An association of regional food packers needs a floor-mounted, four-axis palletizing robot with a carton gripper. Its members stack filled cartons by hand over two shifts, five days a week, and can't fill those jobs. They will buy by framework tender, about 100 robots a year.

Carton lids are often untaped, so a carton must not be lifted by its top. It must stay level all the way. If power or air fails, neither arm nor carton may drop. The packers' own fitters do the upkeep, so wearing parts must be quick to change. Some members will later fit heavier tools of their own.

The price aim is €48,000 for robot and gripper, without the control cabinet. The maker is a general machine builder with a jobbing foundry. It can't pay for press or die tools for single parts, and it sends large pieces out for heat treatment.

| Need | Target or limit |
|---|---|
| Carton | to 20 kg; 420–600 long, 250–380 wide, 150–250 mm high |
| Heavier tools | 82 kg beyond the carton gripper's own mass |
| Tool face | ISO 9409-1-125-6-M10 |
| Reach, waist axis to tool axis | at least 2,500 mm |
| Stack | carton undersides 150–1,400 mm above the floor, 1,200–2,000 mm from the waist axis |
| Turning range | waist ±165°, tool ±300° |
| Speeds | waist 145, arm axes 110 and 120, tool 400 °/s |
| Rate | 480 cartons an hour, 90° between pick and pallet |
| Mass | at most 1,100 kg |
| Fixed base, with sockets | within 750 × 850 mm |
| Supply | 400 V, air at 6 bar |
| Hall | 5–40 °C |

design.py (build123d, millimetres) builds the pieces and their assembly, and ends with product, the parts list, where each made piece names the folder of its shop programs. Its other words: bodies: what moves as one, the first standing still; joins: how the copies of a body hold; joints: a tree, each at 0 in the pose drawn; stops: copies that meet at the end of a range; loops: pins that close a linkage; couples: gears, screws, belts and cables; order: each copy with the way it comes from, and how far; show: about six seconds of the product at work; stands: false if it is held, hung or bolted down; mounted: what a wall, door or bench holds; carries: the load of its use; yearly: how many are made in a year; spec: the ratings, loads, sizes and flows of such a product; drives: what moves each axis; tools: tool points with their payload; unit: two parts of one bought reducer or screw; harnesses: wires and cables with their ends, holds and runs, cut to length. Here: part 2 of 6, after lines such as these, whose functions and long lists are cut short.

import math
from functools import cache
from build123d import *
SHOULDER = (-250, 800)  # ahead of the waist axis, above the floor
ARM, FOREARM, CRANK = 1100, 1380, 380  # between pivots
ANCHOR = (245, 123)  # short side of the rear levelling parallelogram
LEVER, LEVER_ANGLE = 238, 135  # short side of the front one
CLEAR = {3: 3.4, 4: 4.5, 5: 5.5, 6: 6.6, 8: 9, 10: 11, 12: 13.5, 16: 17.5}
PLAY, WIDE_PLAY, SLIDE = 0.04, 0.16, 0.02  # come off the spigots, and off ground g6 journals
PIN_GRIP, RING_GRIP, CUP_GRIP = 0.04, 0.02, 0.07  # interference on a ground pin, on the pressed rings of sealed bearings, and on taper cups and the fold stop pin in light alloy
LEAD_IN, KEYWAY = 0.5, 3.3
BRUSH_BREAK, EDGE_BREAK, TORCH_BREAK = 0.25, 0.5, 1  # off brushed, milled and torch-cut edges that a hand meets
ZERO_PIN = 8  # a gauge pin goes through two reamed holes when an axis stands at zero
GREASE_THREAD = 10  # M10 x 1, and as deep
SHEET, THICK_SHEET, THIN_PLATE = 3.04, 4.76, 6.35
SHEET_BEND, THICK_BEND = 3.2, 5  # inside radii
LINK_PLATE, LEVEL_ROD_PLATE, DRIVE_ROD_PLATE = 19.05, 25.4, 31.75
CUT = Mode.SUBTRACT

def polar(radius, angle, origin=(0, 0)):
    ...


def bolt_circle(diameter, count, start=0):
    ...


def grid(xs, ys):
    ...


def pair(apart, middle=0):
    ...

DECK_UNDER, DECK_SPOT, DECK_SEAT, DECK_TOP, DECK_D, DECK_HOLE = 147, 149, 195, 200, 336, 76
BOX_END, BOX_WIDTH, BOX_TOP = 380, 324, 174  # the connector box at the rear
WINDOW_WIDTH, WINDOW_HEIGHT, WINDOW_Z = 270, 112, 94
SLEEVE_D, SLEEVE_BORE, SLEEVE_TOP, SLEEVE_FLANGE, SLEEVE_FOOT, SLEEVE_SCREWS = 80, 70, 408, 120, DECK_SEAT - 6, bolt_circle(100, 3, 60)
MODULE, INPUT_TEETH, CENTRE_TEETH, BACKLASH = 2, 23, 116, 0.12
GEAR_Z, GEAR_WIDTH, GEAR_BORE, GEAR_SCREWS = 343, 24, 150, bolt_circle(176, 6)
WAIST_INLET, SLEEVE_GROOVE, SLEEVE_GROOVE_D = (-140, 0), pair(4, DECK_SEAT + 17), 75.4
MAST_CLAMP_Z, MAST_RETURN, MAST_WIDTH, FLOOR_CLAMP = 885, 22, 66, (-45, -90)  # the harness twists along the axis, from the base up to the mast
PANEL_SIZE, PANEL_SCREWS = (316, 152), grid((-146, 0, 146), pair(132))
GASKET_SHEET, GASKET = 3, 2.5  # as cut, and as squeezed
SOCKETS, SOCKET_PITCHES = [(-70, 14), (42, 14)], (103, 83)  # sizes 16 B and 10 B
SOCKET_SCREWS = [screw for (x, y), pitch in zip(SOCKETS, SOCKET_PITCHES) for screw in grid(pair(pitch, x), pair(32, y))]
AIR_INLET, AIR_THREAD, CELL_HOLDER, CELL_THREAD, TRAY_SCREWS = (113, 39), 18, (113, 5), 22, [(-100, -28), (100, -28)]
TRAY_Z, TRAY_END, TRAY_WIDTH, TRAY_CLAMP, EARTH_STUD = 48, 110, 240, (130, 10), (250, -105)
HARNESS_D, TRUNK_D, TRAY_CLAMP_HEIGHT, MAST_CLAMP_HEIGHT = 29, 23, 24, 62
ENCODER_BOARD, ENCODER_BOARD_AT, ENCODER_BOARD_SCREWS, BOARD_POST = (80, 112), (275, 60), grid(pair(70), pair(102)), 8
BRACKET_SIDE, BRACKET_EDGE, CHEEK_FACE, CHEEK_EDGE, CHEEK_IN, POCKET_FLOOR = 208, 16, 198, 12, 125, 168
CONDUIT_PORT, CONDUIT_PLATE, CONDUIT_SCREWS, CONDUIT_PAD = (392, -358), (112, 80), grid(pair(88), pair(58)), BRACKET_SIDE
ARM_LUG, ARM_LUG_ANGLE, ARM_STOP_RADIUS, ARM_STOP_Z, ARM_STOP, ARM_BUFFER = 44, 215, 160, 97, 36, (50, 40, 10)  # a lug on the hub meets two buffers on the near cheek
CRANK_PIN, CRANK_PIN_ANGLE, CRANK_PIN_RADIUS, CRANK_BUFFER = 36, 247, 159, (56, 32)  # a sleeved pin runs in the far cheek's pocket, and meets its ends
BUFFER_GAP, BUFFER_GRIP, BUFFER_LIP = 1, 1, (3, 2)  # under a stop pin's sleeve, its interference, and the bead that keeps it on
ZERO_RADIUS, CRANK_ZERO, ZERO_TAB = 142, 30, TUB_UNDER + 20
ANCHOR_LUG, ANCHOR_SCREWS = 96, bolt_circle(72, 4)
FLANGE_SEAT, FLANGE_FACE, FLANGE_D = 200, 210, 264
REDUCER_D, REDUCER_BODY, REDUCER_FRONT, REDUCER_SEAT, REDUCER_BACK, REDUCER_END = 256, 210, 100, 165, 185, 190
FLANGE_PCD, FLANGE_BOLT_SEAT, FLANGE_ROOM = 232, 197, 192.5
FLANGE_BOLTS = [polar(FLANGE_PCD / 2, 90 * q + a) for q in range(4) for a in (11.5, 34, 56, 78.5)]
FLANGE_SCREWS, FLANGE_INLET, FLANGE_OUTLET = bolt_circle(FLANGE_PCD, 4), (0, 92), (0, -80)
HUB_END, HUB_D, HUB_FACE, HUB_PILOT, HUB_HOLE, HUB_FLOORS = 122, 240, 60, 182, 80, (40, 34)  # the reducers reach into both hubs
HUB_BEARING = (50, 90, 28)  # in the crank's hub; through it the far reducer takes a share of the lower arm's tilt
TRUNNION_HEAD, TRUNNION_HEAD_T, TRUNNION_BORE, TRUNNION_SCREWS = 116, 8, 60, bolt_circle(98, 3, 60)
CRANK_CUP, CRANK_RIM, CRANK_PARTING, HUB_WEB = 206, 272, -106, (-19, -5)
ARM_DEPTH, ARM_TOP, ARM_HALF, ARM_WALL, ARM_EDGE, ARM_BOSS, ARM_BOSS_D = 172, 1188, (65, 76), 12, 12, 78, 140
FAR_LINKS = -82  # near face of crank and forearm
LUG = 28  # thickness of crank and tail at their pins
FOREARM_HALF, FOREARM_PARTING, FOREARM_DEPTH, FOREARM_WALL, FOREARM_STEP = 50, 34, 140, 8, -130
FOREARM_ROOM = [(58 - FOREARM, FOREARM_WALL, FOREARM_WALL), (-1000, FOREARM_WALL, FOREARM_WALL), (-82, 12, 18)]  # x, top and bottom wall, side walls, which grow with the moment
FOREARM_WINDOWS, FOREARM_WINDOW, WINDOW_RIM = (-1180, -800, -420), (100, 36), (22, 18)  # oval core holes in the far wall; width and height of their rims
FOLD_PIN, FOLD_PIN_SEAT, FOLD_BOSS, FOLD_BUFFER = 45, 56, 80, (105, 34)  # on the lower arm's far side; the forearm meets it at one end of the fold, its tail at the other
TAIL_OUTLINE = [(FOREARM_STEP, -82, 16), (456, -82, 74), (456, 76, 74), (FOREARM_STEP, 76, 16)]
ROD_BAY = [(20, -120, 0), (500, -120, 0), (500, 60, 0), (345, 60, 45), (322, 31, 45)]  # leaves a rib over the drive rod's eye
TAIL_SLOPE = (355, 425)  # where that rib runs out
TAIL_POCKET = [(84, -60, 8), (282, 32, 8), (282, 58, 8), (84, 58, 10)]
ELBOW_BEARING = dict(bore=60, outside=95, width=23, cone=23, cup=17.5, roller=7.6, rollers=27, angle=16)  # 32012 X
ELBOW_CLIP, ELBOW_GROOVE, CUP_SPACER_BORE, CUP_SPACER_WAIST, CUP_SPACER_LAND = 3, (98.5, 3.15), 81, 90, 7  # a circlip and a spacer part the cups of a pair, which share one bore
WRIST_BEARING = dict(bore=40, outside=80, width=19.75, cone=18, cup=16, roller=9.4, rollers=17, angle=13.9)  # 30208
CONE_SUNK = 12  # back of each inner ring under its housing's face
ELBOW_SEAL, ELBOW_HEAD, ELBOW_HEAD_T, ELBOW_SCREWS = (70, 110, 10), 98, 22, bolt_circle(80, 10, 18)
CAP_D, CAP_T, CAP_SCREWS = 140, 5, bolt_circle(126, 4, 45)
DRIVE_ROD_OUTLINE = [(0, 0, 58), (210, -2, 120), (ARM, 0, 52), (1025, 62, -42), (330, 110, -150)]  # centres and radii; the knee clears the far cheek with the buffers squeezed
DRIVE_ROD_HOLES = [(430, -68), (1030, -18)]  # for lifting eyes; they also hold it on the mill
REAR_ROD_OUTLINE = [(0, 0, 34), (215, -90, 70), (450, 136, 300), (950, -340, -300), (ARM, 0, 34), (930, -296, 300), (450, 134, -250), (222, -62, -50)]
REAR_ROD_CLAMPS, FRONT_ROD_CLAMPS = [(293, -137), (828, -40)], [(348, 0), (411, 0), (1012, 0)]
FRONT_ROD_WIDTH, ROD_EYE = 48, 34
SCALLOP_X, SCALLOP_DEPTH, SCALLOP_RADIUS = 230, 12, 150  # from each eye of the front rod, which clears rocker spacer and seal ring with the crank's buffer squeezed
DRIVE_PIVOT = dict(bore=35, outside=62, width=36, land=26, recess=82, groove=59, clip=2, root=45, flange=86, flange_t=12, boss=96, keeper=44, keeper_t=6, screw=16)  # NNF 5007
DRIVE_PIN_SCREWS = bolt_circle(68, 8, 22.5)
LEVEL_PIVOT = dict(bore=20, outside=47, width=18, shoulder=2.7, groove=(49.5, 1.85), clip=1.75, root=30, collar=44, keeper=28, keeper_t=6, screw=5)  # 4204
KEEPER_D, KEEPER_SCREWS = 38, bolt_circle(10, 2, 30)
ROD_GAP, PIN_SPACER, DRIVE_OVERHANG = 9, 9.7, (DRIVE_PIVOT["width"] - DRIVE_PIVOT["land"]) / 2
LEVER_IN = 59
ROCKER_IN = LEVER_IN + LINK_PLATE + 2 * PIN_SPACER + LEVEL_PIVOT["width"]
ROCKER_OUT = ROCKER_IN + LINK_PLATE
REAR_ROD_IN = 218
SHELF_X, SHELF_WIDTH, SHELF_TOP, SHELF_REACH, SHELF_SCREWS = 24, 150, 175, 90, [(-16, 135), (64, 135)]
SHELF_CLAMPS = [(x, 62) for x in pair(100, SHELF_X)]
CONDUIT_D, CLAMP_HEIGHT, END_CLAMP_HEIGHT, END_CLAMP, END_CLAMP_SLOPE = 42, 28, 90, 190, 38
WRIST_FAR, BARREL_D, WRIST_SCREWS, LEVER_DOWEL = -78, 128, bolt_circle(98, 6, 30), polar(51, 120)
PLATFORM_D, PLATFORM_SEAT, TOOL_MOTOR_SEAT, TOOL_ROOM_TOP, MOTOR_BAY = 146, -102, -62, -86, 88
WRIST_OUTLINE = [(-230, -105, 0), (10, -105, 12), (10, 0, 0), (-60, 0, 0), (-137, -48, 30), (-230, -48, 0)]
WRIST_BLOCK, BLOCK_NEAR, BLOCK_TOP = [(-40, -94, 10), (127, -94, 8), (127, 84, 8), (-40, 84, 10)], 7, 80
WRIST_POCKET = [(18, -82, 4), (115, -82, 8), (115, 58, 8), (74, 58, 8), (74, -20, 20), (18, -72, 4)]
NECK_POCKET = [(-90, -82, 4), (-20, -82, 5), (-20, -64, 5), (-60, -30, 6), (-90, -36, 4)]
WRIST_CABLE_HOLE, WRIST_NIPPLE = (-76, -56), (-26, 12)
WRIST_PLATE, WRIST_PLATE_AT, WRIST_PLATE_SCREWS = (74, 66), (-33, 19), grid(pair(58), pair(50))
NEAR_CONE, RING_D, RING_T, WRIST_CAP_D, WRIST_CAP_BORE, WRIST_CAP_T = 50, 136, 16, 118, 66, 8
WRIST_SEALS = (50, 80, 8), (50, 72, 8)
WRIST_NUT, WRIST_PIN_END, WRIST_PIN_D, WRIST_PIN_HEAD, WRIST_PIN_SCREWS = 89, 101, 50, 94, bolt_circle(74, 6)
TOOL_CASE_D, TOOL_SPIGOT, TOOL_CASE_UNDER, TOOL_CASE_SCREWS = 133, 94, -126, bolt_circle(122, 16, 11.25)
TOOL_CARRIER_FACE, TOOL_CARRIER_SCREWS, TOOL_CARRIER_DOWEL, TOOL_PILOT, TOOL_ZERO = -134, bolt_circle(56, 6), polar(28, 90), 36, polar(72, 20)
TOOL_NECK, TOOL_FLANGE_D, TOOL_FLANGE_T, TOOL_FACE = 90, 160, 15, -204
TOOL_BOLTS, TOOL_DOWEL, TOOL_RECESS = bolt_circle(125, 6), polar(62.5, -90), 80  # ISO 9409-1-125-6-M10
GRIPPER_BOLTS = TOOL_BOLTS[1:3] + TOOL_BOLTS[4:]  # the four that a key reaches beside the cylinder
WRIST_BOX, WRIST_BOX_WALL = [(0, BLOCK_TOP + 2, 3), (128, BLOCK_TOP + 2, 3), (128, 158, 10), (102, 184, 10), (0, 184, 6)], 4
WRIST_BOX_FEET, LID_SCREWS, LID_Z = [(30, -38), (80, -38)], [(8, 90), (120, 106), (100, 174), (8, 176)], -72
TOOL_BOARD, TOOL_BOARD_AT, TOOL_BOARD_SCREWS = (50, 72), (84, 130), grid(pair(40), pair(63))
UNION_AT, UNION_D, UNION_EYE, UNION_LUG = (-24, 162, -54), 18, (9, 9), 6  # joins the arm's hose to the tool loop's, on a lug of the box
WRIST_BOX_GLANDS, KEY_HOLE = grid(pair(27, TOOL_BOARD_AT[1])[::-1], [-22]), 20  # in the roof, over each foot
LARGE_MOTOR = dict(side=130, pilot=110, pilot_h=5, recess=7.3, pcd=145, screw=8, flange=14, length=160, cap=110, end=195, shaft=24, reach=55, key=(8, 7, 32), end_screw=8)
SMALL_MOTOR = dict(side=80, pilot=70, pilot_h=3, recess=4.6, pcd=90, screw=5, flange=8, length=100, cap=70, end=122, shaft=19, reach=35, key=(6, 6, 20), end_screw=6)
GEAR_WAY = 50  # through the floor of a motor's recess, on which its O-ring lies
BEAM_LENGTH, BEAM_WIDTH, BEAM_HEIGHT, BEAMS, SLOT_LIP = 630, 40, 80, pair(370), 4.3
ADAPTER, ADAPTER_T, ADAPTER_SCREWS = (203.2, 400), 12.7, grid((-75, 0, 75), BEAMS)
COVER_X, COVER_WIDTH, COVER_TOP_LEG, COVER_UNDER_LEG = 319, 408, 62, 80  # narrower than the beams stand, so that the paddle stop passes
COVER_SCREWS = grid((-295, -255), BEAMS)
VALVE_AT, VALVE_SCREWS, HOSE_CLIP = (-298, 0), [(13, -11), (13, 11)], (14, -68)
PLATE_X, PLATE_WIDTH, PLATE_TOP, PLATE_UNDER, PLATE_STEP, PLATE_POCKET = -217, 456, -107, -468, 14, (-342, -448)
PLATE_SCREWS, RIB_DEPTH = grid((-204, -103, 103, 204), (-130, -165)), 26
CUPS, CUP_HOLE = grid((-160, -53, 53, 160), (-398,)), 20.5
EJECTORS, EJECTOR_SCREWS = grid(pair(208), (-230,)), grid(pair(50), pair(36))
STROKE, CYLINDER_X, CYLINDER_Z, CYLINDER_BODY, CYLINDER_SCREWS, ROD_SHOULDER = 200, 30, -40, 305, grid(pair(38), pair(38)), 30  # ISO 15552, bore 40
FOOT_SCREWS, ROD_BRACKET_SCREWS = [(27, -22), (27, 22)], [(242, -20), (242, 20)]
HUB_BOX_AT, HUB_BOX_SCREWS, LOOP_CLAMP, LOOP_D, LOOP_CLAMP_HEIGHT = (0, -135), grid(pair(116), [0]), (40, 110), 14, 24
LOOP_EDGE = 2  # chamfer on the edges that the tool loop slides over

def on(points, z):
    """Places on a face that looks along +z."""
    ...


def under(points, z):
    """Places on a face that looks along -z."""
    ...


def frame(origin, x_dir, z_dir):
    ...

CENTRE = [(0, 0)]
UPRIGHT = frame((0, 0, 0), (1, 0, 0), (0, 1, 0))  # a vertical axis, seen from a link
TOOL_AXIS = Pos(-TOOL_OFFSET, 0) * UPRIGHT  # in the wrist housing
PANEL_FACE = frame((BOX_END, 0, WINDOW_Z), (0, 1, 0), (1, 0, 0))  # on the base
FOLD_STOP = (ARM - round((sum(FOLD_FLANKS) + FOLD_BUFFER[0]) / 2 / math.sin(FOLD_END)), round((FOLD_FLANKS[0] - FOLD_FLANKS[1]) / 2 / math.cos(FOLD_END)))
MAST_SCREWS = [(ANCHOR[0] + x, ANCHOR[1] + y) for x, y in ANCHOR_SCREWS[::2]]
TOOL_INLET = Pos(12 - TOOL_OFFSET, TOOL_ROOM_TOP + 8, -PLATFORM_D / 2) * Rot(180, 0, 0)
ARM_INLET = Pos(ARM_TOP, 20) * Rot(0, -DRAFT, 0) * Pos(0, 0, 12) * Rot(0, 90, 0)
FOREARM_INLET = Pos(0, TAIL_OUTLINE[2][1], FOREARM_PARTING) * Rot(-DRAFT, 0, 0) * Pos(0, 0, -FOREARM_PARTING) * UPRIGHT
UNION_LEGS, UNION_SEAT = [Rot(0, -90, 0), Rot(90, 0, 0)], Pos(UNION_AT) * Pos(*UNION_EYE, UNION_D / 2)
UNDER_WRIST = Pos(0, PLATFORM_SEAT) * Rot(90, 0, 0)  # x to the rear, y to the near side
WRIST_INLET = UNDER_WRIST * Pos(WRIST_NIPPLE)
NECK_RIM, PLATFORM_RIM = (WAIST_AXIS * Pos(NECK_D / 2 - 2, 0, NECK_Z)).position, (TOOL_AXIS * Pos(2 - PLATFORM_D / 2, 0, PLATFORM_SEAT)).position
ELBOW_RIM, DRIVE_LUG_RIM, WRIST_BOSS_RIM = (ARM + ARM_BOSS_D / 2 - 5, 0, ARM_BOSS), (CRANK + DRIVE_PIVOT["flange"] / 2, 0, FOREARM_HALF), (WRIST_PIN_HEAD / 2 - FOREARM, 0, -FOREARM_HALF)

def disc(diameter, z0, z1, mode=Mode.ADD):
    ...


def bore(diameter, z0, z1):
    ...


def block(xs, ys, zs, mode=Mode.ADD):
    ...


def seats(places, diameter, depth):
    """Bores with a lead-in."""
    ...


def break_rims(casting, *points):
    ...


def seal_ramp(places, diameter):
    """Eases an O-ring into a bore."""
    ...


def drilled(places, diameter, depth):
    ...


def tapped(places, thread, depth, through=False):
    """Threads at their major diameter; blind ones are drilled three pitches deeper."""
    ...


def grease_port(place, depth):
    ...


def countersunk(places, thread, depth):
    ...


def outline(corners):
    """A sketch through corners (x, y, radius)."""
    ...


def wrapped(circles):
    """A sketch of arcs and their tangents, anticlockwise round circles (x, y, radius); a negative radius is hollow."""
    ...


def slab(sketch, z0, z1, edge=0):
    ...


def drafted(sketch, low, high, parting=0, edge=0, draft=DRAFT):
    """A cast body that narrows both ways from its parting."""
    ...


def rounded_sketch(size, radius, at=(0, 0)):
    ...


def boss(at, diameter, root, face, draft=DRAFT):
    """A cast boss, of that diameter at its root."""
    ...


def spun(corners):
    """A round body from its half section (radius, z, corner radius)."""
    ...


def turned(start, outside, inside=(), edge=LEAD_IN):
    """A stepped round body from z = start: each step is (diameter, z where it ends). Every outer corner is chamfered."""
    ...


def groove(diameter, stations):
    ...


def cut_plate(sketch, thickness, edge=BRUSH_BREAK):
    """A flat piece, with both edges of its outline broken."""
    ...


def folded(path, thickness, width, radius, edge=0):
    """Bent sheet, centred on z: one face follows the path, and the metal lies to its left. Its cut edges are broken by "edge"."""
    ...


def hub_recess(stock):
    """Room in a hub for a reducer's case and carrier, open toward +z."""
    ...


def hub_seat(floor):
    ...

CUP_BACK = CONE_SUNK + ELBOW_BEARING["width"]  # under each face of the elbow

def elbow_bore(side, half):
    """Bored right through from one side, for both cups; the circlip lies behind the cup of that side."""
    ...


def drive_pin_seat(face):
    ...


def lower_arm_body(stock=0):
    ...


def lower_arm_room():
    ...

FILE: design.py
@cache
def make_lower_arm():
    with BuildPart() as arm:
        add(lower_arm_body())
        break_rims(arm, ELBOW_RIM)
        add(lower_arm_room(), mode=CUT)
        hub_seat(HUB_FLOORS[0])
        drilled(on(CENTRE, HUB_FACE), TRUNNION_HEAD + 1, TRUNNION_HEAD_T)
        seats(on(CENTRE, HUB_FACE - TRUNNION_HEAD_T), HUB_HOLE, HUB_FACE - HUB_WEB[0])
        tapped(on(TRUNNION_SCREWS, HUB_FACE - TRUNNION_HEAD_T), 6, 15)
        seats(under([FOLD_STOP], -ARM_BOSS), FOLD_PIN, FOLD_PIN_SEAT)
        drilled(on([polar(ZERO_RADIUS, ARM_LUG_ANGLE)], HUB_END - 1), ZERO_PIN, 16)
        grease_port(ARM_INLET, ARM_TOP - ARM - 35)
        elbow_bore(Pos(ARM, 0), ARM_BOSS)
    return arm.part


def forearm_body(stock=0):
    half, face, plate = FOREARM_DEPTH / 2 + 0.5, FOREARM_HALF + stock, FOREARM_HALF - LUG + 2
    with BuildPart() as body:
        add(drafted(outline(TAIL_OUTLINE), 2 - FOREARM_HALF, FOREARM_HALF - 2, FOREARM_PARTING, 6))
        add(drafted(outline(ROD_BAY), -FOREARM_HALF, plate, -FOREARM_HALF, 9, 1.5), mode=CUT)
        extrude(Plane.XZ * outline([(TAIL_SLOPE[0], -FOREARM_HALF, 0), (TAIL_SLOPE[1], plate, 30), (500, plate, 0), (500, -FOREARM_HALF, 0)]), 100, both=True, mode=CUT)
        add(drafted(wrapped([(-FOREARM, 0, half), (0, 0, half)]), 5 - FOREARM_HALF, FOREARM_HALF - 5, FOREARM_PARTING, 8))
        for s in (1, -1):
            boss((0, 0), CAP_D + 2, s * (FOREARM_HALF - 8), s * face, 10)
            boss((-FOREARM, 0), WRIST_PIN_HEAD + 10, s * (FOREARM_HALF - 8), s * face, 10)
        boss((CRANK, 0), DRIVE_PIVOT["boss"], FOREARM_PARTING, face, 10)
        boss((CRANK, 0), DRIVE_PIVOT["boss"], FOREARM_PARTING, FOREARM_HALF - LUG - stock, 10)
        add(drafted(outline(TAIL_POCKET), -FOREARM_HALF, plate, -FOREARM_HALF, 4, 2), mode=CUT)
    return body.part


def oval(x, size, z0, z1, flare):
    """An oval cone about z, of that size at z0, and wider by flare all round at z1."""
    with BuildPart() as cone:
        for z, more in ((z0, 0), (z1, flare)):
            with BuildSketch(Plane((x, 0, z))):
                Ellipse(size[0] / 2 + more, size[1] / 2 + more)
        loft(ruled=True)
    return cone.part


def forearm_room():
    side, (rim, rim_height) = FOREARM_HALF - 5, WINDOW_RIM
    with BuildPart() as room:
        for x, flange, wall in FOREARM_ROOM:
            with BuildSketch(Plane.YZ.offset(x)):
                RectangleRounded(FOREARM_DEPTH - 2 * flange, 2 * (side - wall), 8)
        loft(ruled=True)
        fillet(room.edges().group_by(Axis.X)[0] + room.edges().group_by(Axis.X)[-1], 6)
        for x in FOREARM_WINDOWS:
            add(oval(x, (FOREARM_WINDOW[0] + 4 * rim, FOREARM_WINDOW[1] + 2 * rim), rim_height - side, -side, rim_height), mode=CUT)
            add(oval(x, FOREARM_WINDOW, -side - 35, 0, 2))
    return room.part


@cache
def make_forearm():
    with BuildPart() as arm:
        add(forearm_body())
        break_rims(arm, DRIVE_LUG_RIM, WRIST_BOSS_RIM)
        add(forearm_room(), mode=CUT)
        elbow_bore(Rot(180, 0, 0), FOREARM_HALF)
        tapped(under(CAP_SCREWS, -FOREARM_HALF), 5, 14)
        drive_pin_seat(FOREARM_HALF)
        grease_port(FOREARM_INLET, 35)
        with Locations((-FOREARM, 0)):
            seats(under(CENTRE, -FOREARM_HALF), WRIST_PIN_D, 2 * FOREARM_HALF)
            tapped(under(WRIST_PIN_SCREWS, -FOREARM_HALF), 8, 23)
    return arm.part


def crank_body(stock=0):
    rim, pin = CRANK_RIM / 2, polar(CRANK_PIN_RADIUS, CRANK_PIN_ANGLE)
    with BuildPart() as body:
        add(drafted(wrapped([(0, 0, HUB_D / 2), (250, -360, -300), (CRANK, 0, 55), (250, 360, -300)]), FAR_LINKS - LUG + 2, FAR_LINKS - 2, CRANK_PARTING, 1.5, 2))
        add(spun([(0, FAR_LINKS + 1, 0), (HUB_D / 2, FAR_LINKS + 1, 6), (rim, CRANK_PARTING, 0), (rim - 0.5 - stock / 32, -HUB_END - stock, 0), (0, -HUB_END - stock, 0)]))
        boss((0, 0), CRANK_CUP, FAR_LINKS, HUB_FLOORS[1] - HUB_FACE)
        add(drafted(wrapped([(0, 0, 100), (*pin, 32)]), 1 - HUB_END, FAR_LINKS, CRANK_PARTING, 3, 2))
        boss((CRANK, 0), DRIVE_PIVOT["boss"], CRANK_PARTING + 10, FAR_LINKS + stock, 10)
        boss((CRANK, 0), DRIVE_PIVOT["boss"], CRANK_PARTING + 10, FAR_LINKS - LUG - stock, 10)
        add(Rot(180, 0, 0) * hub_recess(stock), mode=CUT)
    return body.part


@cache
def make_crank():
    with BuildPart() as crank:
        add(crank_body())
        bore(HUB_HOLE, -HUB_END, 0)
        with Locations(Rot(180, 0, 0)):
            hub_seat(HUB_FLOORS[1])
        seats(under(CENTRE, -HUB_FACE), HUB_BEARING[1] - RING_GRIP, HUB_BEARING[2] + 1)
        drive_pin_seat(FAR_LINKS)
        seats(under([polar(CRANK_PIN_RADIUS, CRANK_PIN_ANGLE)], 1 - HUB_END), CRANK_PIN, HUB_END + FAR_LINKS)
        drilled(under([polar(ZERO_RADIUS, CRANK_ZERO)], -HUB_END), ZERO_PIN, HUB_END + FAR_LINKS)
    return crank.part


def wrist_body(stock=0):
    with BuildSketch() as plan:
        Circle(PLATFORM_D / 2)
        add(outline([(0, 2 - LEVER_IN, 0), (300, 2 - LEVER_IN, 0), (300, PLATFORM_D / 2, 0), (0, PLATFORM_D / 2, 0)]))
        fillet(plan.vertices().sort_by_distance((45, -LEVER_IN, 0))[0], 20)
    with BuildPart() as body:
        add(drafted(outline(WRIST_OUTLINE), -PLATFORM_D, PLATFORM_D))
        add(TOOL_AXIS * slab(plan.sketch, -120, 20), mode=Mode.INTERSECT)
        boss((0, 0), BARREL_D, 0, LEVER_IN + stock)
        boss((0, 0), BARREL_D, 0, WRIST_FAR - stock)
        add(drafted(outline(WRIST_BLOCK), WRIST_FAR + 2, BLOCK_NEAR, edge=4))
        add(drafted(outline(WRIST_POCKET), WRIST_FAR, BLOCK_NEAR - 12, WRIST_FAR, 2), mode=CUT)
        add(drafted(outline(NECK_POCKET), WRIST_FAR - 4, 0, WRIST_FAR - 4, 2), mode=CUT)
    return body.part


@cache
def make_wrist_housing():
    cup = WRIST_BEARING["outside"]
    with BuildPart() as housing:
        add(wrist_body())
        block((-60, 140), (BLOCK_TOP, 100), pair(200), CUT)
        bore(cup - 10, WRIST_FAR, LEVER_IN)
        seats(on(CENTRE, LEVER_IN), cup - CUP_GRIP, LEVER_IN - NEAR_CONE + WRIST_BEARING["width"])
        seats(under(CENTRE, WRIST_FAR), cup - CUP_GRIP, CONE_SUNK + WRIST_BEARING["width"])
        tapped(on(WRIST_SCREWS, LEVER_IN), 8, 20)
        drilled(on([LEVER_DOWEL], LEVER_IN), 10, 16)
        tapped([Pos(x, BLOCK_TOP, z) * UPRIGHT for x, z in WRIST_BOX_FEET], 6, 12)
        drilled([Pos(WRIST_CABLE_HOLE[0], 20, WRIST_CABLE_HOLE[1]) * UPRIGHT], 22, 130)
        tapped([UNDER_WRIST * Pos(WRIST_PLATE_AT) * p for p in on(WRIST_PLATE_SCREWS, 0)], 5, 10)
        grease_port(WRIST_INLET, -PLATFORM_SEAT - 8)
        grease_port(TOOL_INLET, PLATFORM_D / 2 - 10)
        with Locations(TOOL_AXIS):
            block(pair(600), pair(200), (PLATFORM_SEAT - 10, PLATFORM_SEAT), CUT)
            break_rims(housing, PLATFORM_RIM)
            add(slab(rounded_sketch((MOTOR_BAY, MOTOR_BAY), 12), TOOL_MOTOR_SEAT, 0), mode=CUT)
            seats(on(CENTRE, TOOL_MOTOR_SEAT), SMALL_MOTOR["pilot"], SMALL_MOTOR["recess"])
            bore(GEAR_WAY, TOOL_ROOM_TOP, TOOL_MOTOR_SEAT)
            tapped(on(bolt_circle(SMALL_MOTOR["pcd"], 4, 45), TOOL_MOTOR_SEAT), 5, 14)
            seats(under(CENTRE, PLATFORM_SEAT), TOOL_SPIGOT, TOOL_ROOM_TOP - PLATFORM_SEAT)
            seal_ramp(under(CENTRE, PLATFORM_SEAT), TOOL_SPIGOT)
            tapped(under(TOOL_CASE_SCREWS, PLATFORM_SEAT), 5, 14)
            drilled(on([TOOL_ZERO], 0), ZERO_PIN + 2, 60)
            drilled(under([TOOL_ZERO], PLATFORM_SEAT), ZERO_PIN, 30)
    return housing.part


# ================================================================ rods and plates, torch cut and bored
def rod_eyes(length, thickness, pivot):
    """A bearing seat with shoulder and circlip groove at each end."""
    top = pivot["shoulder"] + pivot["width"]
    with Locations((0, 0), (length, 0)):
        bore(pivot["outside"] - 5, 0, thickness)
        seats(on(CENTRE, thickness), pivot["outside"] - RING_GRIP, thickness - pivot["shoulder"])
        bore(pivot["groove"][0], top, top + pivot["groove"][1])


def make_drive_rod():
    with BuildPart() as rod:
        add(cut_plate(wrapped([(x, -y, r) for x, y, r in DRIVE_ROD_OUTLINE[::-1]]), DRIVE_ROD_PLATE, TORCH_BREAK))  # drawn from the far side
        with Locations((0, 0), (ARM, 0)):  # each bearing's two circlips take this land between them
            seats(on(CENTRE, DRIVE_ROD_PLATE), DRIVE_PIVOT["recess"], DRIVE_ROD_PLATE - DRIVE_PIVOT["land"])
            seats(on(CENTRE, DRIVE_PIVOT["land"]), DRIVE_PIVOT["outside"] - RING_GRIP, DRIVE_PIVOT["land"])
        tapped(on([(x, -y) for x, y in DRIVE_ROD_HOLES], DRIVE_ROD_PLATE), 8, DRIVE_ROD_PLATE, through=True)
    return rod.part


def make_rear_rod():
    with BuildPart() as rod:
        add(cut_plate(wrapped(REAR_ROD_OUTLINE), LEVEL_ROD_PLATE, TORCH_BREAK))
        rod_eyes(ARM, LEVEL_ROD_PLATE, LEVEL_PIVOT)
        tapped(on(REAR_ROD_CLAMPS, LEVEL_ROD_PLATE), 8, LEVEL_ROD_PLATE, through=True)
    return rod.part


def make_front_rod():
    with BuildSketch() as plan:
        with Locations((0, 0), (FOREARM, 0)):
            Circle(ROD_EYE)
        Rectangle(FOREARM, FRONT_ROD_WIDTH, align=(Align.MIN, Align.CENTER))
        with Locations(*grid((SCALLOP_X, FOREARM - SCALLOP_X), [SCALLOP_DEPTH - SCALLOP_RADIUS - FRONT_ROD_WIDTH / 2])):
            Circle(SCALLOP_RADIUS, mode=CUT)
        fillet([v for v in plan.vertices() if abs(v.Y) > 1], 40)
    with BuildPart() as rod:
        add(cut_plate(plan.sketch, LEVEL_ROD_PLATE, TORCH_BREAK))
        rod_eyes(FOREARM, LEVEL_ROD_PLATE, LEVEL_PIVOT)
        tapped(on(FRONT_ROD_CLAMPS, LEVEL_ROD_PLATE), 8, LEVEL_ROD_PLATE, through=True)
    return rod.part


def make_rocker():
    front = polar(LEVER, LEVER_ANGLE)
    with BuildPart() as rocker:
        add(cut_plate(wrapped([(0, 0, 66), (*ANCHOR, 38), (*front, 36)]), LINK_PLATE, TORCH_BREAK))
        seats(on(CENTRE, LINK_PLATE), ELBOW_BEARING["bore"], LINK_PLATE)
        seats(on([front], LINK_PLATE), LEVEL_PIVOT["bore"], LINK_PLATE)
        seats(on([ANCHOR], LINK_PLATE), LEVEL_PIVOT["root"], LINK_PLATE)
        tapped(on(ELBOW_SCREWS, LINK_PLATE), 6, LINK_PLATE, through=True)
        tapped(on(SHELF_SCREWS, LINK_PLATE), 8, LINK_PLATE, through=True)
    return rocker.part


def make_wrist_lever():
    top = polar(LEVER, LEVER_ANGLE)
    with BuildPart() as lever:
        add(cut_plate(wrapped([(0, 0, RING_D / 2 + 1), (*top, 32)]), LINK_PLATE, TORCH_BREAK))
        seats(on(CENTRE, LINK_PLATE), WRIST_BEARING["outside"], LINK_PLATE)
        seats(on([top], LINK_PLATE), LEVEL_PIVOT["bore"], LINK_PLATE)
        drilled(on(WRIST_SCREWS, LINK_PLATE), CLEAR[8], LINK_PLATE)
        drilled(on([LEVER_DOWEL], LINK_PLATE), 10, LINK_PLATE)
        tapped(on([polar(END_CLAMP, LEVER_ANGLE)], LINK_PLATE), 8, LINK_PLATE, through=True)
    return lever.part


# ================================================================ turned pieces
DRIVE_JOURNAL = (ROD_GAP - DRIVE_OVERHANG, ROD_GAP - DRIVE_OVERHANG + DRIVE_PIVOT["width"] - 0.5)


def make_drive_pin():
    """A flange that is bolted to the lug's near face, a shank that is pressed through the lug, and the bearing's journal."""
    shoulder, end = DRIVE_JOURNAL
    with BuildPart() as pin:
        add(turned(-LUG - DRIVE_PIVOT["flange_t"], [(DRIVE_PIVOT["flange"], -LUG), (DRIVE_PIVOT["root"] + PIN_GRIP, 0), (DRIVE_PIVOT["keeper"] - 1, shoulder), (DRIVE_PIVOT["bore"], end)]))
        tapped(on(CENTRE, end), DRIVE_PIVOT["screw"], 27)
        drilled(on(DRIVE_PIN_SCREWS, -LUG), CLEAR[8], DRIVE_PIVOT["flange_t"])
    return pin.part


TRUNNION_JOURNAL, TRUNNION_SHANK, TRUNNION_TOP = (1 - HUB_FACE, HUB_BEARING[2] + 3 - HUB_FACE), (HUB_WEB[0] - 2, HUB_FACE - TRUNNION_HEAD_T), HUB_FACE - 0.5


def make_hub_trunnion():
    """Lies in both walls of the lower arm's hub, and reaches into the crank's bearing."""
    with BuildPart() as trunnion:
        add(turned(TRUNNION_JOURNAL[0], [(HUB_BEARING[0] - SLIDE, TRUNNION_JOURNAL[1]), (HUB_BEARING[0] + 10, TRUNNION_SHANK[0]), (HUB_HOLE - SLIDE, TRUNNION_SHANK[1]),
                                         (TRUNNION_HEAD, TRUNNION_TOP)], edge=1))
        drilled(on(CENTRE, TRUNNION_TOP), TRUNNION_BORE, 54)
        countersunk(on(TRUNNION_SCREWS, TRUNNION_TOP), 6, TRUNNION_HEAD_T)
    return trunnion.part


def make_headed_pin():
    end = PIN_SPACER + LEVEL_PIVOT["width"] - 0.5
    with BuildPart() as pin:
        add(turned(-LINK_PLATE - 6, [(36, -LINK_PLATE), (LEVEL_PIVOT["bore"] - 0.02, end)]))
        tapped(on(KEEPER_SCREWS, end), LEVEL_PIVOT["screw"], 11)
    return pin.part


def make_pin_spacer():
    return turned(0, [(LEVEL_PIVOT["keeper"] - 1, PIN_SPACER)], [(LEVEL_PIVOT["bore"] + 0.1, PIN_SPACER)])


def make_long_pin():
    gap, start = REAR_ROD_IN - ROCKER_OUT, 1 - LINK_PLATE
    shoulder = gap + LEVEL_PIVOT["shoulder"]
    end = shoulder + LEVEL_PIVOT["width"] - 0.5
    with BuildPart() as pin:
        add(turned(start, [(LEVEL_PIVOT["root"] - PLAY, 0), (LEVEL_PIVOT["collar"], gap - 2), (LEVEL_PIVOT["keeper"] - 2, shoulder), (LEVEL_PIVOT["bore"], end)]))
        tapped(on(KEEPER_SCREWS, end), LEVEL_PIVOT["screw"], 11)
        tapped(under(CENTRE, start), DRIVE_PIVOT["screw"], 27)
    return pin.part


def make_anchor_pin():
    shoulder = REAR_ROD_IN - FLANGE_SEAT + LEVEL_PIVOT["shoulder"]
    end = shoulder + LEVEL_PIVOT["width"] - 0.5
    with BuildPart() as pin:
        add(turned(-14, [(30 - PLAY, 0), (ANCHOR_LUG - 2, 14), (LEVEL_PIVOT["keeper"] - 2, shoulder), (LEVEL_PIVOT["bore"], end)]))
        tapped(on(KEEPER_SCREWS, end), LEVEL_PIVOT["screw"], 11)
        drilled(on(ANCHOR_SCREWS, 14), CLEAR[8], 14)
        drilled(on(ANCHOR_SCREWS, 14), 15, 8)
    return pin.part


def keeper(diameter, thickness, screw):
    return turned(0, [(diameter, thickness)], [(CLEAR[screw], thickness)])


def make_drive_keeper():
    return keeper(DRIVE_PIVOT["keeper"], DRIVE_PIVOT["keeper_t"], DRIVE_PIVOT["screw"])


def make_keeper():
    with BuildPart() as plate:
        add(turned(0, [(LEVEL_PIVOT["keeper"], 2.5), (KEEPER_D, LEVEL_PIVOT["keeper_t"])]))
        drilled(on(KEEPER_SCREWS, LEVEL_PIVOT["keeper_t"]), CLEAR[LEVEL_PIVOT["screw"]], LEVEL_PIVOT["keeper_t"])
    return plate.part


def make_gear_keeper():
    return keeper(34, 4, LARGE_MOTOR["end_screw"])


NEAR_BACK = ARM_BOSS - CONE_SUNK  # backs of the elbow's four inner rings
FOREARM_MIDDLE = FAR_LINKS - FOREARM_HALF
FOREARM_FAR = FAR_LINKS - 2 * FOREARM_HALF
ELBOW_NUT = FOREARM_FAR + CONE_SUNK
ELBOW_THREAD = (ELBOW_NUT - 12, ELBOW_NUT + 2)  # M60 x 2
WRIST_THREAD = (WRIST_NUT - 2, WRIST_PIN_END)  # M40 x 1.5
ELBOW_RELIEF, WRIST_RELIEF = pair(4, ELBOW_THREAD[1] + 2), pair(4, WRIST_THREAD[0] - 2)


def centre_hole(place):
    with Locations(*place):
        add(spun([(0, -4, 0), (2.3, 0, 0), (0, 0, 0)]), mode=CUT)


def make_elbow_shaft():
    journal = ELBOW_BEARING["bore"]
    with BuildPart() as shaft:
        add(turned(ELBOW_THREAD[0], [(journal, ELBOW_THREAD[1] + 2), (journal - SLIDE, ROCKER_OUT), (ELBOW_HEAD, ROCKER_OUT + ELBOW_HEAD_T)], edge=1))
        groove(journal - 3, ELBOW_RELIEF)
        centre_hole(under(CENTRE, ELBOW_THREAD[0]))
        countersunk(on(ELBOW_SCREWS, ROCKER_OUT + ELBOW_HEAD_T), 6, ELBOW_HEAD_T)
    return shaft.part


def elbow_spacer(length):  # the seals run on it
    return turned(0, [(ELBOW_SEAL[0], length)], [(ELBOW_BEARING["bore"] + 0.1, length)])


def make_rocker_spacer():
    return elbow_spacer(ROCKER_IN - NEAR_BACK)


def make_elbow_spacer():
    return elbow_spacer(CONE_SUNK - FAR_LINKS - NEAR_BACK)


def setting_sleeve(bearing, backs):
    """Between the two cones of a pair, which the locknut clamps solid. It is turned 0.9 over, and ground to the gauged gap less 0.05 of preload."""
    length = backs - 2 * bearing["cone"]
    return turned(0, [(bearing["bore"] + 7.5, length)], [(bearing["bore"] + 0.2, length)])


def make_arm_sleeve():
    return setting_sleeve(ELBOW_BEARING, 2 * NEAR_BACK)


def make_forearm_sleeve():
    return setting_sleeve(ELBOW_BEARING, 2 * (FOREARM_HALF - CONE_SUNK))


def make_wrist_sleeve():
    return setting_sleeve(WRIST_BEARING, NEAR_CONE - WRIST_FAR - CONE_SUNK)


def cup_spacer(half):
    """Carries the preload from cup to cup; the grease goes round its waist and in through two holes."""
    length = 2 * (half - CUP_BACK) - ELBOW_CLIP
    with BuildPart() as spacer:
        add(turned(0, [(ELBOW_BEARING["outside"] - 0.2, length)], [(CUP_SPACER_BORE, length)]))
        groove(CUP_SPACER_WAIST, (CUP_SPACER_LAND, length - CUP_SPACER_LAND))
        drilled([Rot(0, 0, angle) * Pos(CUP_SPACER_WAIST / 2, 0, length / 2) * Rot(0, 90, 0) for angle in (0, 180)], 5, 8)
    return spacer.part


def make_arm_cup_spacer():
    return cup_spacer(ARM_BOSS)


def make_forearm_cup_spacer():
    return cup_spacer(FOREARM_HALF)


def make_elbow_cap():
    with BuildPart() as cap:
        add(turned(-6, [(ELBOW_SEAL[1] - 0.1, 0), (CAP_D, CAP_T)]))
        seats(under(CENTRE, -6), 96, 8)
        drilled(on(CAP_SCREWS, CAP_T), CLEAR[5], CAP_T)
    return cap.part


def make_wrist_pin():
    journal = WRIST_BEARING["bore"]
    with BuildPart() as pin:
        add(turned(FOREARM_FAR - 10, [(WRIST_PIN_HEAD, FOREARM_FAR), (WRIST_PIN_D - 0.02, WRIST_FAR + CONE_SUNK), (journal - SLIDE, WRIST_THREAD[0] - 2),
                                      (journal, WRIST_PIN_END)], edge=1))
        groove(journal - 2.4, WRIST_RELIEF)
        centre_hole(on(CENTRE, WRIST_PIN_END))
        drilled(on(WRIST_PIN_SCREWS, FOREARM_FAR), CLEAR[8], 10)
    return pin.part


def make_wrist_spacer():
    return turned(0, [(WRIST_SEALS[1][0], WRIST_NUT - NEAR_CONE)], [(WRIST_BEARING["bore"] + 0.1, WRIST_NUT - NEAR_CONE)])


def make_seal_ring():
    """Carries the wrist's near seal, and centres the lever on the housing."""
    with BuildPart() as ring:
        add(turned(-LINK_PLATE - 6, [(WRIST_BEARING["outside"] - CUP_GRIP - 0.1, 0), (RING_D, RING_T)], [(64, 1), (WRIST_SEALS[1][1], RING_T)], 1))
        drilled(on(WRIST_SCREWS, RING_T), CLEAR[8], RING_T)
    return ring.part


def make_wrist_cap():
    with BuildPart() as cap:
        add(turned(-6.5, [(WRIST_SEALS[1][1] - 0.1, 0), (WRIST_CAP_D, WRIST_CAP_T)], [(WRIST_CAP_BORE, WRIST_CAP_T)]))
        drilled(on(WRIST_SCREWS, WRIST_CAP_T), CLEAR[8], WRIST_CAP_T)
        drilled(on(WRIST_SCREWS, WRIST_CAP_T), 15, WRIST_CAP_T / 2)
    return cap.part

def make_motor_flange():
    with BuildPart() as flange:
        add(turned(REDUCER_BACK, [(REDUCER_D - 0.2, FLANGE_SEAT + 0.5), (FLANGE_D, FLANGE_FACE)],
                   [(REDUCER_BODY, FLANGE_ROOM), (GEAR_WAY, FLANGE_FACE - LARGE_MOTOR["recess"]), (LARGE_MOTOR["pilot"], FLANGE_FACE)], 1))
        seal_ramp(under(CENTRE, REDUCER_BACK), REDUCER_BODY)
        drilled(on(FLANGE_BOLTS, FLANGE_FACE), CLEAR[12], FLANGE_FACE - REDUCER_BACK)
        seats(on(FLANGE_BOLTS, FLANGE_FACE), 20, FLANGE_FACE - FLANGE_BOLT_SEAT)
        drilled(on(FLANGE_SCREWS, FLANGE_FACE), CLEAR[8], FLANGE_FACE - REDUCER_BACK)
        seats(on(FLANGE_SCREWS, FLANGE_FACE), 15, 7)
        tapped(on(bolt_circle(LARGE_MOTOR["pcd"], 4, 45), FLANGE_FACE), 8, 10)  # blind, over the grease
        drilled(on([FLANGE_INLET, FLANGE_OUTLET], FLANGE_FACE), GREASE_THREAD, FLANGE_FACE - FLANGE_ROOM)
    return flange.part


def make_cable_sleeve():
    with BuildPart() as sleeve:
        add(turned(SLEEVE_FOOT, [(SLEEVE_FLANGE - WIDE_PLAY, DECK_SEAT - 0.2), (SLEEVE_D, SLEEVE_TOP)], [(SLEEVE_BORE, SLEEVE_TOP)], 1.5))
        groove(SLEEVE_GROOVE_D, SLEEVE_GROOVE)  # for the O-ring in the reducer's bore
        countersunk(on(SLEEVE_SCREWS, DECK_SEAT - 0.2), 6, DECK_SEAT - SLEEVE_FOOT)
    return sleeve.part


def stop_pin(diameter, grip, seat, sleeve):
    return turned(-seat, [(diameter + grip, BUFFER_GAP + sleeve), (diameter + BUFFER_LIP[0], BUFFER_GAP + sleeve + BUFFER_LIP[1])])


def make_crank_stop_pin():
    return stop_pin(CRANK_PIN, PIN_GRIP, HUB_END + FAR_LINKS - 1, CRANK_BUFFER[1])


def make_fold_stop_pin():
    return stop_pin(FOLD_PIN, CUP_GRIP, FOLD_PIN_SEAT, FOLD_BUFFER[1])


def make_tool_flange():
    with BuildPart() as flange:
        add(turned(TOOL_FACE, [(TOOL_FLANGE_D, TOOL_FACE + TOOL_FLANGE_T), (TOOL_NECK, TOOL_CARRIER_FACE), (TOOL_PILOT - WIDE_PLAY, TOOL_CARRIER_FACE + 4)]))  # the pilot's play lets the dowel go in
        rim, top = TOOL_FLANGE_D / 2, TOOL_FACE + TOOL_FLANGE_T
        add(spun([(rim - LOOP_EDGE, top, 0), (rim, top - LOOP_EDGE, 0), (rim, top, 0)]), mode=CUT)
        seats(under(CENTRE, TOOL_FACE), TOOL_RECESS, 8)
        drilled(under(CENTRE, TOOL_FACE + 8), TOOL_RECESS - 4, TOOL_CARRIER_FACE - TOOL_FACE - 24)
        drilled(on(TOOL_CARRIER_SCREWS, TOOL_CARRIER_FACE), CLEAR[10], 16)
        tapped(under(TOOL_BOLTS, TOOL_FACE), 10, TOOL_FLANGE_T, through=True)
        drilled(under([TOOL_DOWEL], TOOL_FACE), 10, TOOL_FLANGE_T)
        drilled(on([TOOL_CARRIER_DOWEL], TOOL_CARRIER_FACE), 10, 16)
        drilled(under([TOOL_ZERO], TOOL_FACE), ZERO_PIN, TOOL_FLANGE_T)
    return flange.part


def make_centring_ring():
    return turned(0, [(TOOL_RECESS - PLAY, 11.8)], [(66, 11.8)])


def gear_sketch(teeth):
    """Involute teeth of 20 degrees, one of them on +x."""
    pitch, pressure = MODULE * teeth / 2, math.radians(20)
    base, root, tip = pitch * math.cos(pressure), pitch - 1.25 * MODULE, pitch + MODULE

    def half_tooth(radius):
        roll = math.acos(min(base / radius, 1))
        return math.degrees((math.pi * MODULE / 2 - BACKLASH) / (2 * pitch) + math.tan(pressure) - pressure - math.tan(roll) + roll)
    radii = [root + (tip - root) * k / 5 for k in range(6)]
    edges = []
    for angle in (360 * k / teeth for k in range(teeth)):
        rising, falling = ([polar(r, angle + s * half_tooth(r)) for r in radii] for s in (-1, 1))
        edges += [Edge.make_spline([Vector(p) for p in rising]), Edge.make_three_point_arc(rising[-1], polar(tip, angle), falling[-1]),
                  Edge.make_spline([Vector(p) for p in falling[::-1]]), Edge.make_line(falling[0], polar(root, angle + 360 / teeth - half_tooth(root)))]
    return Face(Wire(edges))


def make_centre_gear():
    with BuildPart() as gear:
        extrude(gear_sketch(CENTRE_TEETH), GEAR_WIDTH)
        seats(on(CENTRE, GEAR_WIDTH) + under(CENTRE, 0), GEAR_BORE, GEAR_WIDTH - 2)
        drilled(on(GEAR_SCREWS, GEAR_WIDTH), CLEAR[6], GEAR_WIDTH)
        drilled(on(GEAR_SCREWS, GEAR_WIDTH), 11, 7)
    return gear.part


def make_input_gear():
    shaft, key_width = LARGE_MOTOR["shaft"], LARGE_MOTOR["key"][0]
    top = LARGE_MOTOR["reach"] - LARGE_MOTOR["pilot_h"] - 2
    with BuildPart() as gear:
        extrude(Pos(0, 0, -1) * gear_sketch(INPUT_TEETH), GEAR_WIDTH + 2)
        add(turned(GEAR_WIDTH, [(40, top)]))
        seats(on(CENTRE, top) + under(CENTRE, -1), shaft, top - 2)
        block((0, shaft / 2 + KEYWAY), pair(key_width), (-1, top), CUT)
    return gear.part


# ================================================================ sheet metal, boxes and boards of the arm
def make_connector_plate():
    with BuildPart() as plate:
        with BuildSketch(mode=Mode.PRIVATE) as plan:
            RectangleRounded(*PANEL_SIZE, 8)
            with Locations(*PANEL_SCREWS, *TRAY_SCREWS):
                Circle(CLEAR[6] / 2, mode=CUT)
            add([rounded_sketch((pitch - 17, 35), 2, at) for at, pitch in zip(SOCKETS, SOCKET_PITCHES)], mode=CUT)
            with Locations(*SOCKET_SCREWS):
                Circle(2, mode=CUT)  # M4
            with Locations(CELL_HOLDER):
                Circle(CELL_THREAD / 2 + 0.25, mode=CUT)
            with Locations(AIR_INLET):
                Circle(AIR_THREAD / 2 + 0.25, mode=CUT)
        add(cut_plate(plan.sketch, THICK_SHEET))
    return plate.part


def make_plate_gasket():
    with BuildPart() as gasket:
        with BuildSketch():
            RectangleRounded(*PANEL_SIZE, 8)
            RectangleRounded(WINDOW_WIDTH, WINDOW_HEIGHT, 10, mode=CUT)
            with Locations(*PANEL_SCREWS):
                Circle(3.5, mode=CUT)
        extrude(amount=GASKET_SHEET)
    return gasket.part


TRAY_PATH = [(TRAY_END, TRAY_Z - SHEET), (BOX_END + GASKET, TRAY_Z - SHEET), (BOX_END + GASKET, TRAY_Z + 32)]
MAST_BACK, MAST_PROFILE = MAST_CLAMP_HEIGHT + THICK_SHEET, Pos(0, 0, MAST_CLAMP_Z + 20)
MAST_PATH = [(SHOULDER[0] + MAST_SCREWS[1][0] - 14, -CHEEK_IN), (MAST_BACK, -CHEEK_IN), (MAST_BACK, MAST_RETURN + 16)]
SHELF_PATH, SHELF_PROFILE = [(SHELF_REACH, SHELF_TOP), (0, SHELF_TOP), (0, SHELF_SCREWS[0][1] - 16)], Pos(SHELF_X, 0) * Location(Plane.ZY)


def make_cable_tray(edge=BRUSH_BREAK):
    with BuildPart() as tray:
        add(Plane.XZ * folded(TRAY_PATH, SHEET, TRAY_WIDTH, SHEET_BEND, edge))
        drilled([PANEL_FACE * p for p in on(TRAY_SCREWS, GASKET)], CLEAR[6], SHEET)
        drilled(on([TRAY_CLAMP], TRAY_Z), CLEAR[6], SHEET)
        tapped(on([EARTH_STUD], TRAY_Z), 6, SHEET, through=True)
        with Locations(ENCODER_BOARD_AT):
            tapped(on(ENCODER_BOARD_SCREWS, TRAY_Z), 3, SHEET, through=True)
    return tray.part


def make_cable_mast():  # reaches out from the near cheek, and holds the harness high above the waist
    with BuildPart() as mast:
        add(MAST_PROFILE * folded(MAST_PATH, THICK_SHEET, MAST_WIDTH, THICK_BEND))
        drilled([Pos(SHOULDER[0] + x, -CHEEK_IN, SHOULDER[1] + y) * Rot(90, 0, 0) for x, y in MAST_SCREWS], CLEAR[8], THICK_SHEET)
        drilled([Pos(MAST_BACK, y, MAST_CLAMP_Z) * Rot(0, 90, 0) for y in (0, MAST_RETURN)], CLEAR[6], THICK_SHEET)
    return mast.part


def make_wrist_plate():
    with BuildPart() as plate:
        with BuildSketch():
            with Locations(WRIST_PLATE_AT):
                RectangleRounded(*WRIST_PLATE, 4)
                with Locations(*WRIST_PLATE_SCREWS):
                    Circle(CLEAR[5] / 2, mode=CUT)
            with Locations(WRIST_NIPPLE):
                Circle(10, mode=CUT)
        extrude(amount=SHEET)
    return plate.part


def make_conduit_plate():
    with BuildPart() as plate:
        with BuildSketch():
            RectangleRounded(CONDUIT_PLATE[0] - 2, CONDUIT_PLATE[1] - 2, 5)
            Circle(20.25, mode=CUT)  # for the elbow's M40 thread
            with Locations(*CONDUIT_SCREWS):
                Circle(CLEAR[6] / 2, mode=CUT)
        extrude(amount=SHEET)
    return plate.part


def make_conduit_shelf():
    """On the rocker's face, z = 0."""
    with BuildPart() as shelf:
        add(SHELF_PROFILE * folded(SHELF_PATH, THICK_SHEET, SHELF_WIDTH, THICK_BEND))
        drilled(on(SHELF_SCREWS, THICK_SHEET), CLEAR[8], THICK_SHEET)
        drilled([Pos(x, SHELF_TOP, z) * UPRIGHT for x, z in SHELF_CLAMPS], CLEAR[8], THICK_SHEET)
    return shelf.part


BOX_FLOOR = BLOCK_NEAR - WRIST_BOX_WALL  # inner face of the wrist box's near wall
GLAND_SEATS = [Pos(0, y, z) * Rot(0, -90, 0) for y, z in WRIST_BOX_GLANDS]
BOX_FOOT_SEATS = [Pos(x, BLOCK_TOP + 2 + WRIST_BOX_WALL, z) * UPRIGHT for x, z in WRIST_BOX_FEET]
KEY_HOLES = [Pos(x, WRIST_BOX[-1][1], z) * UPRIGHT for x, z in WRIST_BOX_FEET]


def make_wrist_box():
    with BuildPart() as box:
        extrude(Pos(0, 0, LID_Z) * outline(WRIST_BOX), BLOCK_NEAR - LID_Z)
        fillet(box.edges().group_by(Axis.Z)[-1], 2.5)
        with BuildSketch(Plane.XY.offset(LID_Z)):
            add(outline([(x, y, 0) for x, y, _ in WRIST_BOX]))
            offset(amount=-WRIST_BOX_WALL)
            with Locations(*LID_SCREWS):
                Circle(7, mode=CUT)
        extrude(amount=BOX_FLOOR - LID_Z, mode=CUT)
        drilled(under(LID_SCREWS, LID_Z), 2.3, 12)
        with Locations(*[Pos(TOOL_BOARD_AT) * p for p in under(TOOL_BOARD_SCREWS, BOX_FLOOR)]):
            disc(7, 0, BOARD_POST)
            bore(2.3, -1.5, BOARD_POST)
        with Locations(*BOX_FOOT_SEATS):
            block(pair(24), pair(56), (-WRIST_BOX_WALL - 2, -1))
        with Locations(UNION_SEAT):
            add(slab(outline([(-8, -9, 5), (17, -14, 0), (17, 6, 0), (-8, 6, 5)]), 0, UNION_LUG))
            bore(CLEAR[4], 0, UNION_LUG)
        drilled(BOX_FOOT_SEATS, CLEAR[6], WRIST_BOX_WALL + 2)
        drilled(GLAND_SEATS, 16, WRIST_BOX_WALL)
        drilled(KEY_HOLES, KEY_HOLE, WRIST_BOX_WALL)
    return box.part


def make_wrist_box_lid():
    with BuildPart() as lid:
        with BuildSketch():
            add(outline(WRIST_BOX))
            with Locations(*LID_SCREWS):
                Circle(CLEAR[3] / 2, mode=CUT)
        extrude(amount=SHEET)
    return lid.part


def circuit_board(size, screws):
    with BuildPart() as board:
        with BuildSketch():
            Rectangle(*size)
            with Locations(*screws):
                Circle(1.6, mode=CUT)
        extrude(amount=1.6)
    return board.part


def make_encoder_board():
    return circuit_board(ENCODER_BOARD, ENCODER_BOARD_SCREWS)


def make_tool_board():
    return circuit_board(TOOL_BOARD, TOOL_BOARD_SCREWS)


# ================================================================ gripper
ACROSS = frame((0, 0, 0), (0, 1, 0), (1, 0, 0))  # a jaw's face: x across the gripper, y up, z toward the paddles


def beam_sketch():
    """40 x 80 profile with six 8 mm slots."""
    half = [(4.1, 1, 0), (4.1, -SLOT_LIP, 0), (10, -SLOT_LIP, 0.5), (10, -7, 1), (4.6, -12.3, 1)]
    slot = outline([(-x, y, r) for x, y, r in half] + half[::-1])
    with BuildSketch() as section:
        RectangleRounded(BEAM_WIDTH, BEAM_HEIGHT, 3)
        with Locations(*grid([0], pair(BEAM_WIDTH))):
            Circle(3.4, mode=CUT)
            with Locations(*[Rot(0, 0, a) * Pos(0, BEAM_WIDTH / 2) for a in (90, -90)]):
                add(slot, mode=CUT)
        with Locations(*[Rot(0, 0, a) * Pos(0, BEAM_HEIGHT / 2) for a in (0, 180)]):
            add(slot, mode=CUT)
        with Locations(*grid(pair(30), pair(70))):
            RectangleRounded(5, 5, 1, mode=CUT)
        add(outline([(16.5, -7, 1), (16.5, 7, 1), (11, 7, 1), (5, 13, 1), (-5, 13, 1), (-11, 7, 1), (-16.5, 7, 1), (-16.5, -7, 1), (-11, -7, 1), (-5, -13, 1), (5, -13, 1), (11, -7, 1)]), mode=CUT)
    return section.sketch


def make_beam():
    with BuildPart() as beam:
        extrude(Plane.YZ * beam_sketch(), BEAM_LENGTH / 2, both=True)
    return beam.part


def make_adapter_plate():
    with BuildPart() as plate:
        block(pair(ADAPTER[0]), pair(ADAPTER[1]), (0, ADAPTER_T))
        chamfer(plate.edges().filter_by(Axis.Y).group_by(Axis.Z)[-1], LOOP_EDGE)
        chamfer(plate.edges().filter_by(Axis.Y).group_by(Axis.Z)[0], BRUSH_BREAK)
        chamfer(plate.faces().filter_by(Plane.XZ).edges(), BRUSH_BREAK)
        seats(on(CENTRE, ADAPTER_T), TOOL_RECESS, 4)
        drilled(on(ADAPTER_SCREWS, ADAPTER_T), CLEAR[8], ADAPTER_T)
        drilled(on([TOOL_DOWEL], ADAPTER_T), 10, 9)
        drilled(on(GRIPPER_BOLTS, ADAPTER_T), CLEAR[10], ADAPTER_T)
        tapped([Pos(CYLINDER_X, 0) * p for p in on(FOOT_SCREWS, ADAPTER_T)] + on([LOOP_CLAMP], ADAPTER_T), 6, ADAPTER_T, through=True)
        tapped([Pos(HUB_BOX_AT) * p for p in on(HUB_BOX_SCREWS, ADAPTER_T)], 4, ADAPTER_T, through=True)
    return plate.part


COVER_PATH = [(COVER_UNDER_LEG - COVER_X, -BEAM_HEIGHT), (-COVER_X, -BEAM_HEIGHT), (-COVER_X, 0), (COVER_TOP_LEG - COVER_X, 0)]


def end_cover(edge):
    with BuildPart() as cover:
        add(Plane.XZ * folded(COVER_PATH, SHEET, COVER_WIDTH, SHEET_BEND, edge))
        drilled(on(COVER_SCREWS, -BEAM_HEIGHT), CLEAR[8], SHEET)
        with Locations(VALVE_AT):
            drilled(on(VALVE_SCREWS, SHEET), CLEAR[4], SHEET)
    return cover.part


def make_front_cover(edge=BRUSH_BREAK):
    with BuildPart() as cover:
        add(end_cover(edge))
        drilled(on([(CYLINDER_X - CYLINDER_BODY - x, y) for x, y in FOOT_SCREWS], -BEAM_HEIGHT), CLEAR[6], SHEET)
    return cover.part


def make_rear_cover(edge=BRUSH_BREAK):
    with BuildPart() as cover:
        add(end_cover(edge))
        add(slab(rounded_sketch((80, 76), 6, (COVER_UNDER_LEG - COVER_X, 0)), -BEAM_HEIGHT - 5, -BEAM_HEIGHT + 1), mode=CUT)  # way for the rod bracket
    return cover.part


PLATE_PATH = [(PLATE_X, PLATE_TOP), (PLATE_X, PLATE_POCKET[0] + PLATE_STEP), (PLATE_X - PLATE_STEP, PLATE_POCKET[0]),
              (PLATE_X - PLATE_STEP, PLATE_POCKET[1] + PLATE_STEP), (PLATE_X, PLATE_POCKET[1]), (PLATE_X, PLATE_UNDER)]


def make_clamp_plate(edge=BRUSH_BREAK):
    with BuildPart() as plate:
        add(Plane.XZ * folded(PLATE_PATH, SHEET, PLATE_WIDTH, SHEET_BEND, edge))
        with Locations(ACROSS):
            drilled(under(PLATE_SCREWS, PLATE_X), CLEAR[8], SHEET)
            drilled(under(CUPS, PLATE_X - PLATE_STEP), CUP_HOLE, SHEET)
            tapped([Pos(e) * p for e in EJECTORS for p in under(EJECTOR_SCREWS, PLATE_X)], 3, SHEET, through=True)
    return plate.part
